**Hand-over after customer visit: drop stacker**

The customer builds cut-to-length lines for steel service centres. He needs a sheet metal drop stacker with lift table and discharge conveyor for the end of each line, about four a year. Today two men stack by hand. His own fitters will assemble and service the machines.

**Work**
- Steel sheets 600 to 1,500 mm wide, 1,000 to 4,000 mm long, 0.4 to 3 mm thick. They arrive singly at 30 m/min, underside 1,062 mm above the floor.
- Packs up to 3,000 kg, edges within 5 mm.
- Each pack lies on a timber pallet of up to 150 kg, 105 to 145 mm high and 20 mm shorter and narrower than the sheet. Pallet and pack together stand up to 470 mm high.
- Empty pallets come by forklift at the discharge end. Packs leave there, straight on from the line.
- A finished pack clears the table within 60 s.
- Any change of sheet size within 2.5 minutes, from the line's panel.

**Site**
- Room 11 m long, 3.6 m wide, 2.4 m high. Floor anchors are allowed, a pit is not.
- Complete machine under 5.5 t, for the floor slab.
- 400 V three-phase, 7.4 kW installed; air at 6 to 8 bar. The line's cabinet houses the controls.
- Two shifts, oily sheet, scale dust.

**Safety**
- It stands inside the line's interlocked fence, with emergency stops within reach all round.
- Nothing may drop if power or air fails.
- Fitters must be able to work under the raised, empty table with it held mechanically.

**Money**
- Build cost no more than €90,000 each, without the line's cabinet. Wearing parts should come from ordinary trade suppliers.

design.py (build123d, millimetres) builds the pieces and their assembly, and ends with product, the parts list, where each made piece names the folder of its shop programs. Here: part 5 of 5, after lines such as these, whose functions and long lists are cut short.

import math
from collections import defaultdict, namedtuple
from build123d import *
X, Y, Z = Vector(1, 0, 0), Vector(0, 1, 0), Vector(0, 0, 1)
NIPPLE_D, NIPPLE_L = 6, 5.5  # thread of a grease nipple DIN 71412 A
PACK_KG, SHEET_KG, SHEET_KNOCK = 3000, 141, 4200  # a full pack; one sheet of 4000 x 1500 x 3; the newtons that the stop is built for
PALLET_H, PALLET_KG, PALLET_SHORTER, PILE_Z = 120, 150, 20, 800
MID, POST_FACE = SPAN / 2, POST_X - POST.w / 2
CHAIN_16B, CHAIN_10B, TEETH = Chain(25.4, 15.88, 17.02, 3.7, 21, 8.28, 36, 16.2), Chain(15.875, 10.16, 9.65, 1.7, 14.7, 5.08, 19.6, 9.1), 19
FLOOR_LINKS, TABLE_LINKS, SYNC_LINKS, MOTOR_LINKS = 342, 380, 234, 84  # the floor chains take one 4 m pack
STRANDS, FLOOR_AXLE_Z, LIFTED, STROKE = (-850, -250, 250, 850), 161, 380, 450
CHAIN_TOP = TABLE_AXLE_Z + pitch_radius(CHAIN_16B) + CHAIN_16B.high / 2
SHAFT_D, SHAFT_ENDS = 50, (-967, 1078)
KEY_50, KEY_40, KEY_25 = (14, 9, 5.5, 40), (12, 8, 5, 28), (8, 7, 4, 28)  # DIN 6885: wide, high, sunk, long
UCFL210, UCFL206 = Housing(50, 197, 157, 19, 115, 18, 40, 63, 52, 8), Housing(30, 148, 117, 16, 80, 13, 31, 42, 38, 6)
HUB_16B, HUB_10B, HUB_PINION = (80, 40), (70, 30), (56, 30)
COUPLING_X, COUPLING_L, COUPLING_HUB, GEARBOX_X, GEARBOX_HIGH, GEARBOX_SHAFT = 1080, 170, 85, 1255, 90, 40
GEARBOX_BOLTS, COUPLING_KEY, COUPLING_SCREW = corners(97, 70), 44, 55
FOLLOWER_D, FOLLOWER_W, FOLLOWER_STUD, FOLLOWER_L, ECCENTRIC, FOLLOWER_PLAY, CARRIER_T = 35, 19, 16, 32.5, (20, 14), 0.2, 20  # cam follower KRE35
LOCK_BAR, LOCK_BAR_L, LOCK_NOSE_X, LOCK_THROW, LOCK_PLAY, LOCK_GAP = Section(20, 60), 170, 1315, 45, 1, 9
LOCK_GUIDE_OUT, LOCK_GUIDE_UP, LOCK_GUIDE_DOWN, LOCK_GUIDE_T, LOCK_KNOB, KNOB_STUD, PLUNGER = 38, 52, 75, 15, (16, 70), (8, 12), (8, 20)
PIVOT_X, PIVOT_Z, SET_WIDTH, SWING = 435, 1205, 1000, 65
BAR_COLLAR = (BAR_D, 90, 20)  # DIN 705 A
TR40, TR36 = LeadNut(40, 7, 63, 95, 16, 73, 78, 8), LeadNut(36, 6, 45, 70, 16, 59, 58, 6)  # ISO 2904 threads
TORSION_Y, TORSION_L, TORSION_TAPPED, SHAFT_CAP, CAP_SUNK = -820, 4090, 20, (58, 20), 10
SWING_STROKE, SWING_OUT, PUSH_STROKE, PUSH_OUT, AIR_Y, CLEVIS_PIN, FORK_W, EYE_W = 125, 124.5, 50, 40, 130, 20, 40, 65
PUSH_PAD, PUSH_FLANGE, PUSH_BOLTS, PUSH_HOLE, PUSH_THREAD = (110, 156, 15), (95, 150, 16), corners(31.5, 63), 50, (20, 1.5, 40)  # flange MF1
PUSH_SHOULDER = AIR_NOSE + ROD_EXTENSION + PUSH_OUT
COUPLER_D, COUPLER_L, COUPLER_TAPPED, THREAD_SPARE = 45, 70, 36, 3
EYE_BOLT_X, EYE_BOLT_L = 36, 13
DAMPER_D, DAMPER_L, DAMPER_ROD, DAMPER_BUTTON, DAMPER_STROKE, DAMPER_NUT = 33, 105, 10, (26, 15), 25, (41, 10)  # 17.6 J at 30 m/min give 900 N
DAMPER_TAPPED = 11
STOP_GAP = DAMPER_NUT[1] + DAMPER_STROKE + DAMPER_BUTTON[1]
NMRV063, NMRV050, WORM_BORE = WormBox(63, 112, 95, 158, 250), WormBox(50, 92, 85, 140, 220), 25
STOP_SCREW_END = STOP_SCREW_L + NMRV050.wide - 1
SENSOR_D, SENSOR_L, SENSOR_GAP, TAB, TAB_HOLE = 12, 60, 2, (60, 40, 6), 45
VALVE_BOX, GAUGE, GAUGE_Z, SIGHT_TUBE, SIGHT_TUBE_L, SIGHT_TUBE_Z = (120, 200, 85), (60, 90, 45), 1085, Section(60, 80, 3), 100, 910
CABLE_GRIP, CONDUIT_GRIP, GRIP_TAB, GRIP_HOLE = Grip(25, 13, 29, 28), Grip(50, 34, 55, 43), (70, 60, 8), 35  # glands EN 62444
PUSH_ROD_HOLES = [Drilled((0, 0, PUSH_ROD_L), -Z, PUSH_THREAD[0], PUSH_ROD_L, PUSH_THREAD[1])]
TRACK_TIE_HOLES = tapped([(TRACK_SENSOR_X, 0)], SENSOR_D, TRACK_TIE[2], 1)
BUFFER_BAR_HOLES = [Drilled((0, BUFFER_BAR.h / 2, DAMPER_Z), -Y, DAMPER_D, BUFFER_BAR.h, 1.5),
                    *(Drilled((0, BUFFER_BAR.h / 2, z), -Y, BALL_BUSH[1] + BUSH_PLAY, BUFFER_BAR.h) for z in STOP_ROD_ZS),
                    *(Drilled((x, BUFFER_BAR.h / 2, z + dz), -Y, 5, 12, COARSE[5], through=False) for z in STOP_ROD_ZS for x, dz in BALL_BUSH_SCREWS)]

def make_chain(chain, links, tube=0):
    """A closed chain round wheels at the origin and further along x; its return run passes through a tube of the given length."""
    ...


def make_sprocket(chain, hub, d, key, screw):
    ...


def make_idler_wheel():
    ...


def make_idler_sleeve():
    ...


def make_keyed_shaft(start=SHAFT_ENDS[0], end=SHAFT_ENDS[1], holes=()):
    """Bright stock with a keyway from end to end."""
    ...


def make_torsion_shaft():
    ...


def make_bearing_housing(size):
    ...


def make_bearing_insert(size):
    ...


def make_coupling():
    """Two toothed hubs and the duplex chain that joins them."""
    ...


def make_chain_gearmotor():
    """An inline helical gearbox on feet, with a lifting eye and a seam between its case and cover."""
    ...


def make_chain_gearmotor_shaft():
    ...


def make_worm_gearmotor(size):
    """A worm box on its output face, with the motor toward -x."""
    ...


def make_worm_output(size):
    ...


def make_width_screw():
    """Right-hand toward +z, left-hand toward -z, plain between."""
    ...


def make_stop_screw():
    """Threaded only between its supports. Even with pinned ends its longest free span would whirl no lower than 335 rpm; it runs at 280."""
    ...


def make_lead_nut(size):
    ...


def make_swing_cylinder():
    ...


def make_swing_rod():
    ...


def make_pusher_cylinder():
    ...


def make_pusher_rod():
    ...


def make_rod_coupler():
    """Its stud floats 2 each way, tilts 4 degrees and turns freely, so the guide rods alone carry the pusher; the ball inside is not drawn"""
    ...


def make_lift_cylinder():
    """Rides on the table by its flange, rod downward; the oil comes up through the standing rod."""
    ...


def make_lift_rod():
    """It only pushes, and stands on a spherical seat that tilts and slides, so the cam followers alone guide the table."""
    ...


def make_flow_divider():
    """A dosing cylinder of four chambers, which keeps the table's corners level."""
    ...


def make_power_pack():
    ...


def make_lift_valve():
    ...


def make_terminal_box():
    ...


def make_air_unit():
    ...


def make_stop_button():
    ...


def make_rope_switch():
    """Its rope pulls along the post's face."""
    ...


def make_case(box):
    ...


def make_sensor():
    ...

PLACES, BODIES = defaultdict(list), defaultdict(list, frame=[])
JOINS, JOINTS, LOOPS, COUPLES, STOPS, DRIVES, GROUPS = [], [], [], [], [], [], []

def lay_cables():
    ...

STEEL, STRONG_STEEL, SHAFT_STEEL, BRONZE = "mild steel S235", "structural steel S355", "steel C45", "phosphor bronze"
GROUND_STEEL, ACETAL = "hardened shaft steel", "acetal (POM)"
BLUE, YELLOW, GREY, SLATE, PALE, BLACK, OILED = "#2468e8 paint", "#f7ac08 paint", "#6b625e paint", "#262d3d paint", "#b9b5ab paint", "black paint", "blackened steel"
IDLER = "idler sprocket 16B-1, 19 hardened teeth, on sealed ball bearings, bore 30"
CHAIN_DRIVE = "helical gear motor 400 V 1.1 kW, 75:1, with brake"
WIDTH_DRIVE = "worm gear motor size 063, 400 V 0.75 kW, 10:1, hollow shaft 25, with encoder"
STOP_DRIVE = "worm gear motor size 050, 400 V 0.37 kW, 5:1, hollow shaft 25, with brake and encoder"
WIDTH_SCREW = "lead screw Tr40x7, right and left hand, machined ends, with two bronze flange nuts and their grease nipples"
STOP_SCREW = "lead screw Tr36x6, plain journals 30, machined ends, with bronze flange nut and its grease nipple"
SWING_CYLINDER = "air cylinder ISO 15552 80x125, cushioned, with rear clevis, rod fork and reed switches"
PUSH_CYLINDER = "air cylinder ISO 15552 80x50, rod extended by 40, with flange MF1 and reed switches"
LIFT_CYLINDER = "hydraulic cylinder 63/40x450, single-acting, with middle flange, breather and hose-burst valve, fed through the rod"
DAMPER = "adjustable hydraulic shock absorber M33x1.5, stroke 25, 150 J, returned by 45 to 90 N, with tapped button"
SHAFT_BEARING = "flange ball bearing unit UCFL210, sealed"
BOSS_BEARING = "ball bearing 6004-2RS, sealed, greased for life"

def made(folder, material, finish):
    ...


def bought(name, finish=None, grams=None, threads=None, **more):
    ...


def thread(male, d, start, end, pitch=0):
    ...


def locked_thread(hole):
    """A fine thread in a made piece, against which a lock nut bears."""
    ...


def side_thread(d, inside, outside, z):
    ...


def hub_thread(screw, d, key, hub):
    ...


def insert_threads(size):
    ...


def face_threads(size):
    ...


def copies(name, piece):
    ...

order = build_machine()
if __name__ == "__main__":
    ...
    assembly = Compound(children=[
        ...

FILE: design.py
        *copies("Motor chain", make_chain(CHAIN_10B, MOTOR_LINKS)),  # Motor chain
        *copies("Drive sprocket", make_sprocket(CHAIN_16B, HUB_16B, SHAFT_D, KEY_50, 10)),  # Drive sprocket
        *copies("Screw sprocket", make_sprocket(CHAIN_10B, HUB_10B, TR40.d, KEY_40, 8)),  # Screw sprocket
        *copies("Motor sprocket", make_sprocket(CHAIN_10B, HUB_PINION, WORM_BORE, KEY_25, 8)),  # Motor sprocket
        *copies("Idler sprocket", make_idler_wheel()),  # Idler sprocket
        *copies("Idler sleeve", make_idler_sleeve()),  # Idler sleeve
        *copies("Keyed shaft", make_keyed_shaft()),  # Keyed shaft
        *copies("Torsion shaft", make_torsion_shaft()),  # Torsion shaft
        *copies("Shaft bearing housing", make_bearing_housing(UCFL210)),  # Shaft bearing housing
        *copies("Shaft bearing insert", make_bearing_insert(UCFL210)),  # Shaft bearing insert
        *copies("Pivot bearing housing", make_bearing_housing(UCFL210)),  # Pivot bearing housing
        *copies("Pivot bearing insert", make_bearing_insert(UCFL210)),  # Pivot bearing insert
        *copies("Screw bearing housing", make_bearing_housing(UCFL206)),  # Screw bearing housing
        *copies("Screw bearing insert", make_bearing_insert(UCFL206)),  # Screw bearing insert
        *copies("Chain coupling", make_coupling()),  # Chain coupling
        *copies("Chain gearmotor", make_chain_gearmotor()),  # Chain gearmotor
        *copies("Chain gearmotor shaft", make_chain_gearmotor_shaft()),  # Chain gearmotor shaft
        *copies("Width gearmotor", make_worm_gearmotor(NMRV063)),  # Width gearmotor
        *copies("Width gearmotor output", make_worm_output(NMRV063)),  # Width gearmotor output
        *copies("Stop gearmotor", make_worm_gearmotor(NMRV050)),  # Stop gearmotor
        *copies("Stop gearmotor output", make_worm_output(NMRV050)),  # Stop gearmotor output
        *copies("Width screw", make_width_screw()),  # Width screw
        *copies("Width nut", make_lead_nut(TR40)),  # Width nut
        *copies("Stop screw", make_stop_screw()),  # Stop screw
        *copies("Stop nut", make_lead_nut(TR36)),  # Stop nut
        *copies("Swing cylinder", make_swing_cylinder()),  # Swing cylinder
        *copies("Swing piston rod", make_swing_rod()),  # Swing piston rod
        *copies("Pusher cylinder", make_pusher_cylinder()),  # Pusher cylinder
        *copies("Pusher piston rod", make_pusher_rod()),  # Pusher piston rod
        *copies("Rod coupler", make_rod_coupler()),  # Rod coupler
        *copies("Lift cylinder", make_lift_cylinder()),  # Lift cylinder
        *copies("Lift piston rod", make_lift_rod()),  # Lift piston rod
        *copies("Flow divider", make_flow_divider()),  # Flow divider
        *copies("Power pack", make_power_pack()),  # Power pack
        *copies("Lift valve", make_lift_valve()),  # Lift valve
        *copies("Valve box", make_case(VALVE_BOX)),  # Valve box
        *copies("Air unit", make_air_unit()),  # Air unit
        *copies("Terminal box", make_terminal_box()),  # Terminal box
        *copies("Stop button", make_stop_button()),  # Stop button
        *copies("Rope switch", make_rope_switch()),  # Rope switch
        *copies("Height gauge", make_case(GAUGE)),  # Height gauge
        *copies("Proximity switch", make_sensor()),  # Proximity switch
        *copies("Photocell", make_sensor()),  # Photocell
    ])
    product = {
        "name": "Sheet metal drop stacker with lift table and discharge conveyor",
        "yearly": 4,
        "pieces": {
            "Post": made("post", STEEL, BLUE),
            "Gauge post": made("gauge_post", STEEL, BLUE),
            "Terminal post": made("terminal_post", STEEL, BLUE),
            "Foot": made("foot", STEEL, BLUE),
            "Divider foot": made("divider_foot", STEEL, BLUE),
            "Keeper ring": made("keeper_ring", STEEL, BLUE),
            "Lock guide": made("lock_guide", STRONG_STEEL, BLUE),
            "Lock bar": made("lock_bar", STRONG_STEEL, OILED),
            "Post cap": made("post_cap", STEEL, BLUE),
            "Head collar": made("head_collar", STEEL, BLUE),
            "Head gusset": made("head_gusset", STEEL, BLUE),
            "Joint pad": made("joint_pad", STEEL, BLUE),
            "Joint plate": made("joint_plate", STEEL, BLUE),
            "Stub plate": made("stub_plate", STEEL, BLUE),
            "Bridge foot": made("bridge_foot", STEEL, BLUE),
            "Bar pad": made("bar_pad", STEEL, BLUE),
            "Bearing pad": made("bearing_pad", STEEL, BLUE),
            "Sensor tab": made("sensor_tab", STEEL, BLUE),
            "Skid": made("skid", STEEL, BLUE),
            "Track tie": made("track_tie", STEEL, BLUE) | locked_thread(TRACK_TIE_HOLES[0]),
            "End frame": made("end_frame", STEEL, BLUE),
            "Motor stand": made("motor_stand", STEEL, BLUE),
            "Valve box pad": made("valve_box_pad", STEEL, BLUE),
            "Cable tab": made("cable_tab", STEEL, BLUE),
            "Conduit tab": made("conduit_tab", STEEL, BLUE),
            "Shoe post": made("shoe_post", STEEL, BLUE),
            "Head cheek": made("head_cheek", STEEL, BLUE),
            "Top beam": made("top_beam", STEEL, BLUE),
            "Side tie": made("side_tie", STEEL, BLUE),
            "Drop": made("drop", STEEL, BLUE),
            "Lift strip": made("lift_strip", STRONG_STEEL, "steel"),
            "Sight tube": made("sight_tube", STEEL, BLUE),
            "Bridge stub": made("bridge_stub", STEEL, BLUE),
            "Bridge leg": made("bridge_leg", STEEL, BLUE),
            "Bridge bar": made("bridge_bar", STEEL, BLUE),
            "Valve guard": made("valve_guard", STEEL, YELLOW),
            "Sole": made("sole", STEEL, GREY),
            "Floor beam": made("floor_beam", STEEL, GREY),
            "Floor guide": made("floor_guide", STRONG_STEEL, "steel"),
            "Outer floor tie": made("floor_tie", STEEL, SLATE),
            "Middle floor tie": made("middle_floor_tie", STEEL, SLATE),
            "Anchor tab": made("anchor_tab", STEEL, GREY),
            "Deck": made("deck", STEEL, PALE),
            "Pack stop": made("pack_stop", STEEL, SLATE),
            "Button post": made("button_post", STEEL, SLATE),
            "Rope post": made("rope_post", STEEL, SLATE),
            "Bracket foot": made("bracket_foot", STEEL, SLATE),
            "Floor idler cheek": made("tail_cheek", STEEL, SLATE),
            "Floor take-up lug": made("take_up_lug", STEEL, SLATE),
            "Floor drive cheek": made("drive_cheek", STEEL, SLATE),
            "Floor motor bracket": made("motor_bracket", STEEL, SLATE),
            "Floor bracket rib": made("bracket_rib", STEEL, SLATE),
            "Table idler cheek": made("idler_cheek", STEEL, YELLOW),
            "Table take-up lug": made("take_up_lug", STEEL, YELLOW),
            "Table drive cheek": made("drive_cheek", STEEL, YELLOW),
            "Table motor bracket": made("motor_bracket", STEEL, YELLOW),
            "Table bracket rib": made("bracket_rib", STEEL, YELLOW),
            "Table rest": made("table_rest", STEEL, SLATE),
            "Rest foot": made("rest_foot", STEEL, SLATE),
            "Tail photocell tab": made("sensor_tab", STEEL, SLATE),
            "Gap photocell tab": made("sensor_tab", STEEL, SLATE),
            "Floor box pad": made("box_pad", STEEL, SLATE),
            "Gauge target": made("gauge_target", STEEL, YELLOW),
            "Idler axle": made("idler_axle", SHAFT_STEEL, OILED),
            "Table strand": made("table_strand", STRONG_STEEL, YELLOW),
            "Strand nose": made("strand_nose", STRONG_STEEL, YELLOW),
            "Strand spacer": made("strand_spacer", STRONG_STEEL, YELLOW),
            "Strand tail": made("strand_tail", STRONG_STEEL, YELLOW),
            "Table guide": made("table_guide", STRONG_STEEL, "steel"),
            "Outer table tie": made("table_tie", STEEL, YELLOW),
            "Middle table tie": made("middle_table_tie", STEEL, YELLOW),
            "Ballast plate": made("ballast_plate", STEEL, YELLOW),
            "Pallet stop": made("pallet_stop", STEEL, YELLOW),
            "Lift web": made("lift_web", STRONG_STEEL, YELLOW),
            "Outrigger": made("outrigger", STEEL, YELLOW),
            "Ram plate": made("ram_plate", STEEL, YELLOW),
            "Guide horn": made("guide_horn", STEEL, YELLOW),
            "Guide lug": made("guide_lug", STEEL, YELLOW),
            "Nut pad": made("nut_pad", STEEL, YELLOW),
            "Hanger": made("hanger", STEEL, YELLOW),
            "Hanger web": made("hanger_web", STEEL, YELLOW),
            "Mast cap": made("mast_cap", STEEL, YELLOW),
            "Mast lug": made("mast_lug", STEEL, YELLOW),
            "Hook": made("hook", STEEL, YELLOW),
            "Lever": made("lever", STEEL, YELLOW),
            "Cylinder pad": made("cylinder_pad", STEEL, YELLOW),
            "Photocell tab": made("sensor_tab", STEEL, YELLOW),
            "Distributor pad": made("box_pad", STEEL, YELLOW),
            "Sensor box pad": made("box_pad", STEEL, BLUE),
            "Shaft bracket": made("shaft_bracket", STEEL, YELLOW),
            "Guide bar": made("guide_bar", GROUND_STEEL, "steel"),
            "Bar socket": made("bar_socket", STEEL, BLUE),
            "Upper beam half": made("upper_beam_half", STEEL, YELLOW),
            "Guide sleeve": made("guide_sleeve", STRONG_STEEL, YELLOW),
            "Rod sleeve": made("rod_sleeve", STRONG_STEEL, YELLOW),
            "Guide bush": bought("bronze bush 60x70x40, bored out to 60.5", "bronze", 340, material=BRONZE),
            "Rod bush": bought("bronze bush 30x38x20, bored out to 30.5", "bronze", 71, material=BRONZE),
            "Screw bush": bought("bronze bush 30x38x20, bored out to 30.5, with a 5 mm grease hole", "bronze", 70, material=BRONZE),
            "Lower beam": made("lower_beam", STEEL, YELLOW),
            "Mast": made("mast", STEEL, YELLOW),
            "Shaft cap": made("shaft_cap", STEEL, YELLOW),
            "Hub": made("hub", STRONG_STEEL, YELLOW),
            "Roller rail": made("roller_rail", STRONG_STEEL, YELLOW),
            "Roller": made("roller", ACETAL, "white plastic"),
            "Pusher bar": made("pusher_bar", STEEL, YELLOW),
            "Pusher back": made("pusher_back", STEEL, YELLOW),
            "Pusher lip": made("pusher_lip", STEEL, YELLOW),
            "Back stop": made("back_stop", STRONG_STEEL, YELLOW),
            "Rod pad": made("rod_pad", STEEL, YELLOW),
            "Rod flange": made("rod_flange", STEEL, YELLOW),
            "Guide rod": made("guide_rod", GROUND_STEEL, "steel"),
            "Push rod": made("push_rod", STRONG_STEEL, YELLOW) | locked_thread(PUSH_ROD_HOLES[0]),
            "Track channel": made("track_channel", STRONG_STEEL, "#39435a paint"),
            "End plate": made("end_plate", STEEL, BLUE),
            "Motor plate": made("motor_plate", STEEL, BLUE),
            "Screw support": made("screw_support", STEEL, BLACK),
            "Support shim": made("support_shim", STEEL, OILED),
            "Side pad": made("side_pad", BRONZE, "bronze"),
            "Bearing boss": made("bearing_boss", STEEL, BLUE),
            "Carriage side": made("carriage_side", STEEL, BLACK),
            "Nut plate": made("nut_plate", STEEL, BLACK),
            "Carriage sole": made("carriage_sole", STEEL, BLACK),
            "Stop flange": made("stop_flange", STEEL, BLACK),
            "Stop bar": made("stop_bar", STEEL, BLACK),
            "Buffer bar": made("buffer_bar", STEEL, BLACK) | locked_thread(BUFFER_BAR_HOLES[0]),
            "Stop face": made("stop_face", STRONG_STEEL, BLACK),
            "Stop rod": made("stop_rod", GROUND_STEEL, "steel"),
            "Chain shoe": made("chain_shoe", ACETAL, "black plastic"),
            "Stub shaft": made("stub_shaft", SHAFT_STEEL, "steel"),
            "Bolt M8x20": bought("ISO4017 M8x20"),
            "Bolt M10x20": bought("ISO4017 M10x20"),
            "Bolt M10x25": bought("ISO4017 M10x25"),
            "Bolt M10x55": bought("ISO4017 M10x55"),
            "Bolt M12x35": bought("ISO4017 M12x35"),
            "Bolt M12x100": bought("ISO4017 M12x100"),
            "Bolt M14x30": bought("ISO4017 M14x30"),
            "Bolt M16x35": bought("ISO4017 M16x35"),
            "Bolt M16x40": bought("ISO4017 M16x40"),
            "Cap screw M5x16": bought("ISO4762 M5x16"),
            "Cap screw M6x12": bought("ISO4762 M6x12"),
            "Cap screw M6x25": bought("ISO4762 M6x25"),
            "Cap screw M8x25": bought("ISO4762 M8x25"),
            "Cap screw M8x30": bought("ISO4762 M8x30"),
            "Cap screw M10x25": bought("ISO4762 M10x25"),
            "Cap screw M10x30": bought("ISO4762 M10x30"),
            "Set screw M6x6": bought("ISO4026 M6x6"),
            "Set screw M8x8": bought("ISO4026 M8x8"),
            "Set screw M8x12": bought("ISO4026 M8x12"),
            "Set screw M10x12": bought("ISO4026 M10x12"),
            "Set screw M10x16": bought("ISO4026 M10x16"),
            "Lock nut": bought("ISO4035 M12"),
            "Follower nut": bought("ISO4035 M16x1.5"),
            "Sensor nut": bought("ISO4035 M12x1"),
            "Roller axle": bought("shoulder screw ISO 7379 12x70, M10", OILED, 88, [thread(True, 10, (0, 0, 0), (0, 0, -16))]),
            "Nut M10": bought("ISO4032 M10"),
            "Rod nut": bought("ISO4035 M20x1.5"),
            "Countersunk screw M10x20": bought("ISO10642 M10x20"),
            "Countersunk screw M10x30": bought("ISO10642 M10x30"),
            "Washer M8": bought("ISO7089 M8"),
            "Washer M10": bought("ISO7089 M10"),
            "Washer M16": bought("ISO7089 M16"),
            "Wide washer M10": bought("hardened clamping washer DIN 6340 10.5x28x4", OILED, 16),
            "Roller shim": bought("shim washer DIN 988 12x18x1", "steel", 1),
            "Roller bearing": bought("ball bearing 6001-2RZ, sealed without contact, greased for life", "steel", 22),
            "Thrust bearing housing washer": bought("thrust ball bearing 51106", "steel", 22),
            "Thrust bearing shaft washer": bought("thrust ball bearing 51106", "steel", 41),
            "Ram seat": bought("spherical plain thrust bearing GE20-AW, maintenance-free, 75 kN", "steel", 250),
            "Guide wiper": bought("metal-cased wiper 60x70x7, NBR", "black rubber", 25, material="rubber NBR"),
            "Rod wiper": bought("metal-cased wiper 30x38x5, NBR", "black rubber", 8, material="rubber NBR"),
            "Grease nipple": bought("grease nipple DIN 71412 A M6x1", "zinc steel", 3, [thread(True, NIPPLE_D, (0, 0, 0), (0, 0, -NIPPLE_L))]),
            "Lock knob": bought("cylindrical steel knob 16x70, stud M8x12", "zinc steel", 115, [thread(True, KNOB_STUD[0], (0, 0, 0), (0, 0, -KNOB_STUD[1]))]),
            "Spring plunger": bought("spring plunger M8x20 with pin, 60 N", OILED, 6, [thread(True, PLUNGER[0], (0, 0, LOCK_PLAY + PLUNGER[1]), (0, 0, LOCK_PLAY))]),
            "Ball bush": bought("linear ball bush LMK20L-UU, square flange, sealed", "steel", 260),
            "Damper": bought(DAMPER, OILED, 520, [thread(True, DAMPER_D, (0, 0, 0), (0, 0, -DAMPER_L), 1.5)]),
            "Damper rod": bought(DAMPER, "chrome", 110, [thread(False, 10, Z * (STOP_GAP - DAMPER_NUT[1]), Z * (STOP_GAP - DAMPER_NUT[1] - DAMPER_TAPPED))]),
            "Damper nut": bought("lock nut M33x1.5", OILED, 47, [thread(False, DAMPER_D, (0, 0, 0), (0, 0, DAMPER_NUT[1]), 1.5)]),
            "Cable gland": bought("cable gland M25x1.5 with strain relief, nickel-plated brass", "chrome", 55, [thread(True, CABLE_GRIP.thread, (0, 0, 0), (0, 0, -GRIP_TAB[2]), 1.5)]),
            "Conduit gland": bought("cable gland M50x1.5 with strain relief, nickel-plated brass", "chrome", 240, [thread(True, CONDUIT_GRIP.thread, (0, 0, 0), (0, 0, -GRIP_TAB[2]), 1.5)]),
            "Toothed washer": bought("toothed lock washer DIN 6798 A 6.4", "zinc steel", 0.4),
            "Earth lug": bought("earth ring terminal DIN 46234 6-6", "copper", 3),
            "Boss bearing outer ring": bought(BOSS_BEARING, "steel", 47),
            "Boss bearing inner ring": bought(BOSS_BEARING, "steel", 22),
            "Key 14x9": bought("parallel key DIN 6885 A 14x9x40", "steel", 37),
            "Key 12x8": bought("parallel key DIN 6885 A 12x8x28", "steel", 20),
            "Key 8x7": bought("parallel key DIN 6885 A 8x7x28", "steel", 11),
            "Coupling key": bought("parallel key DIN 6885 A 14x9x80", "steel", 76),
            "Gearbox key": bought("parallel key DIN 6885 A 12x8x80", "steel", 58),
            "Hub key": bought("parallel key DIN 6885 A 14x9x80", "steel", 76),
            "Eye pin": bought("clevis pin 20x70, hardened", "steel", 190),
            "Fork pin": bought("clevis pin 20x45, hardened", "steel", 130),
            "Circlip": bought("circlip DIN 471 20x1.2", OILED, 2),
            "Stop collar": bought("shaft collar DIN 705 A 60", "steel", 550, [side_thread(10, BAR_COLLAR[0] / 2, BAR_COLLAR[1] / 2, 0)]),
            "Eye bolt": bought("lifting eye bolt DIN 580 M8", SLATE, 60, [thread(True, 8, (0, 0, 0), (0, 0, -EYE_BOLT_L))]),
            "Distributor": bought("distributor block for 4 air lines and 6 sensor leads, IP65", "aluminium", 600),
            "Sensor box": bought("sensor junction box, 6 M12 sockets, 24 V, IP67", "black plastic", 300),
            "Cam follower": bought("cam follower KRE35 PP, needle roller, sealed, with eccentric collar", "steel", 170, [thread(True, FOLLOWER_STUD, (0, 0, 17 - FOLLOWER_L), (0, 0, -FOLLOWER_L), 1.5)]),
            "Floor chain": bought(f"roller chain 16B-1, {FLOOR_LINKS} links", OILED, 69 * FLOOR_LINKS),
            "Table chain": bought(f"roller chain 16B-1, {TABLE_LINKS} links", OILED, 69 * TABLE_LINKS),
            "Screw chain": bought(f"roller chain 10B-1, {SYNC_LINKS} links", OILED, 15 * SYNC_LINKS),
            "Motor chain": bought(f"roller chain 10B-1, {MOTOR_LINKS} links", OILED, 15 * MOTOR_LINKS),
            "Drive sprocket": bought("sprocket 16B-1, 19 hardened teeth, bore 50 with keyway", OILED, 2500, [hub_thread(10, SHAFT_D, KEY_50, HUB_16B)]),
            "Screw sprocket": bought("sprocket 10B-1, 19 hardened teeth, bore 40 with keyway", OILED, 780, [hub_thread(8, TR40.d, KEY_40, HUB_10B)]),
            "Motor sprocket": bought("sprocket 10B-1, 19 hardened teeth, bore 25 with keyway", OILED, 740, [hub_thread(8, WORM_BORE, KEY_25, HUB_PINION)]),
            "Idler sprocket": bought(IDLER, OILED, 2500),
            "Idler sleeve": bought(IDLER, OILED, 600),
            "Keyed shaft": bought("keyed shaft 50 h9 x 2045, C45, keyway 14 DIN 6885", "steel", 30400),
            "Torsion shaft": bought("keyed shaft 50 h9 x 4090, C45, keyway 14 DIN 6885, one end tapped M10", OILED, 60700, [thread(False, 10, (0, 0, 0), (0, 0, TORSION_TAPPED))]),
            "Shaft bearing housing": bought(SHAFT_BEARING, SLATE, 1600),
            "Shaft bearing insert": bought(SHAFT_BEARING, "steel", 700, insert_threads(UCFL210)),
            "Pivot bearing housing": bought(SHAFT_BEARING, YELLOW, 1600),
            "Pivot bearing insert": bought(SHAFT_BEARING, "steel", 700, insert_threads(UCFL210)),
            "Screw bearing housing": bought("flange ball bearing unit UCFL206, sealed", SLATE, 650),
            "Screw bearing insert": bought("flange ball bearing unit UCFL206, sealed", "steel", 300, insert_threads(UCFL206)),
            "Chain coupling": bought("chain coupling 6018, bores 50 and 40 with keyways", OILED, 3900, [side_thread(10, d / 2 + 4, COUPLING_HUB / 2, k * COUPLING_SCREW) for d, k in ((SHAFT_D, -1), (GEARBOX_SHAFT, 1))]),
            "Chain gearmotor": bought(CHAIN_DRIVE, SLATE, 44000),
            "Chain gearmotor shaft": bought(CHAIN_DRIVE, "steel", 2000),
            "Width gearmotor": bought(WIDTH_DRIVE, SLATE, 16500, face_threads(NMRV063)),
            "Width gearmotor output": bought(WIDTH_DRIVE, "steel", 1000),
            "Stop gearmotor": bought(STOP_DRIVE, BLUE, 12500, face_threads(NMRV050)),
            "Stop gearmotor output": bought(STOP_DRIVE, "steel", 1000),
            "Width screw": bought(WIDTH_SCREW, OILED, 21500),
            "Width nut": bought(WIDTH_SCREW, "bronze", 1700),
            "Stop screw": bought(STOP_SCREW, OILED, 30700, [thread(False, 10, (0, 0, STOP_SCREW_END), (0, 0, STOP_SCREW_END - 18))]),
            "Stop nut": bought(STOP_SCREW, "bronze", 660),
            "Swing cylinder": bought(SWING_CYLINDER, "aluminium", 3400),
            "Swing piston rod": bought(SWING_CYLINDER, "chrome", 2100),
            "Pusher cylinder": bought(PUSH_CYLINDER, "aluminium", 3800),
            "Pusher piston rod": bought(PUSH_CYLINDER, "chrome", 1250, [thread(True, PUSH_THREAD[0], (0, 0, -PUSH_SHOULDER), (0, 0, -PUSH_SHOULDER - PUSH_THREAD[2]), PUSH_THREAD[1])]),
            "Rod coupler": bought("self-aligning rod coupler M20x1.5, floats 2 mm and 4 degrees", "zinc steel", 700, [
                thread(False, PUSH_THREAD[0], (0, 0, 0), (0, 0, COUPLER_TAPPED), PUSH_THREAD[1]), thread(True, PUSH_THREAD[0], (0, 0, COUPLER_L), (0, 0, COUPLER_L + PUSH_THREAD[2]), PUSH_THREAD[1])]),
            "Lift cylinder": bought(LIFT_CYLINDER, BLUE, 12800),
            "Lift piston rod": bought(LIFT_CYLINDER, "chrome", 6600),
            "Flow divider": bought("hydraulic dosing cylinder, 4 chambers of 1.5 L", "#0f3fe0 paint", 68000),
            "Power pack": bought("hydraulic power pack 400 V 4 kW, 30 L/min, 60 bar, 70 L tank", "#12225c paint", 140000),
            "Lift valve": bought("hydraulic lift valve block 24 V 36 W: check, relief, seated lowering valve and flow regulator", SLATE, 11000),
            "Valve box": bought("valve terminal 24 V 10 W, two 5/2 valves G1/2 with pilot checks and throttles, 16 inputs, fieldbus, IP65", BLUE, 2200),
            "Air unit": bought("air service unit G1/2: filter, regulator, gauge and 24 V 4 W dump valve", "aluminium", 1600),
            "Terminal box": bought("terminal box 200x300x120, IP66, with glands, terminals and earth bar", PALE, 4500),
            "Stop button": bought("emergency stop button in a box, two NC contacts, 24 V", "red plastic", 250),
            "Rope switch": bought("rope-pull emergency stop switch, latching, trips on pull or slack, two NC contacts, 24 V, with rope, tensioner and clamps", "red plastic", 900),

            "Height gauge": bought("laser distance sensor 24 V 2 W, 0.1 to 2 m, class 1", "black plastic", 300),
            "Proximity switch": bought("inductive proximity switch M12x1, 24 V PNP", "steel", 25, [thread(True, SENSOR_D, (0, 0, SENSOR_L - 10), (0, 0, 0), 1)]),
            "Photocell": bought("diffuse photocell M12x1, 24 V PNP", "steel", 25, [thread(True, SENSOR_D, (0, 0, SENSOR_L - 10), (0, 0, 0), 1)]),
        },
        "bodies": dict(BODIES),
        "joins": JOINS,  # MAG welds; screws that turn or shake go in with threadlocker, which is not listed
        "joints": JOINTS,
        "loops": LOOPS,
        "couples": COUPLES,
        "stops": STOPS,
        "drives": DRIVES,
        "tools": [{"on": "Table guide-2", "at": [0, MID, CHAIN_TOP], "payload_kg": PACK_KG + PALLET_KG}],
        "carries": [{"on": ["Table guide-2", "Table guide-3"], "newtons": 9.81 * (PACK_KG + PALLET_KG)},
                    {"on": ["Roller rail-1", "Roller rail-2"], "newtons": 9.81 * SHEET_KG},
                    {"on": ["Stop face-1"], "newtons": SHEET_KNOCK, "way": [0, -1, 0]}],
        # The stacker runs inside the line's interlocked fence. The line's cabinet holds the controller, breakers, inverters, contactors and safety relay;
        # all its rails and the protective earth arrive at the terminal box.
        # 400 V three-phase, fused 25 A, with a breaker for each motor, behind two contactors that any stop button opens through the safety relay:
        #   power pack 4 kW, 8.2 A: contactor, 4G2.5 down the far right post;
        #   floor and table gearmotors 1.1 kW, 2.6 A each: an inverter and a brake relay each, 7G1.5 along the floor and in a loop to the table;
        #   width gearmotor 0.75 kW, 1.9 A and stop gearmotor 0.37 kW, 1.1 A: an inverter each, which creeps the last 10 at 2 mm/s, and a relay for the stop's brake;
        #   7G1.5 with encoder pairs to counter inputs, over the top.
        # 24 V, fused 5 A, from the cabinet's supply, outputs behind the safety relay:
        #   lowering valve 1.5 A and air dump valve 0.2 A: one output and one 3G1 cable each; five stop buttons, on the posts and at the conveyor's tail, and the rope-pull switch: in series, two channels, 4 cores;
        #   valve boxes 0.4 A each: fieldbus and supply in one cable, along the right tie and over the bridge;
        #   eight pairs of reed switches, six limit switches: inputs, by their leads to the nearest box.
        # The gauge on the central beam counts the sheets and keeps the top of the pallet, then of the pile, level with the pushers; the one on the post reads the table's height.
        # Air, 6 to 8 bar: air unit, hoses of 12 bore to the valve boxes, cylinders. Oil, 60 bar: power pack, lift valve, flow divider, lift cylinders.
        "cables": lay_cables(),  # each conduit holds two air lines of 12 for the rail, two of 8 for the pusher and a sensor cable; the ties along the steelwork are left out
        "order": order,
        "show": [
            {"move": {"right width": 150, "end stop": -1600, "right pusher": PUSH_OUT, "left pusher": PUSH_OUT, "lift": round(PILE_Z - PALLET_H - CHAIN_TOP)}, "seconds": 1.6},
            {"move": {"stop face": -DAMPER_STROKE}, "seconds": 0.2},
            {"move": {"stop face": 0}, "seconds": 0.3},
            {"move": {"right rail": SWING, "left rail": SWING}, "seconds": 0.6},
            {"move": {"right rail": 0, "left rail": 0}, "seconds": 0.6},
            {"move": {"right pusher": PUSH_OUT - PUSH_STROKE, "left pusher": PUSH_OUT - PUSH_STROKE}, "seconds": 0.4},
            {"move": {"right pusher": PUSH_OUT, "left pusher": PUSH_OUT}, "seconds": 0.4},
            {"move": {"lift": -LIFTED}, "seconds": 1.4},
            {"move": {"table chains": 360, "floor chains": 360}, "seconds": 1.3, "steady": True},
        ],
        "stands": False,
        "mounted": ["Divider foot-1", "Foot-1", "Foot-2", "Foot-3", "Skid-1", *(f"{piece}-{n + 1}" for piece in ("Anchor tab", "Rest foot") for n in range(len(PLACES[piece])))],
        "spec": {"grams": 5150000, "volts": 400, "watts": 7400},
    }
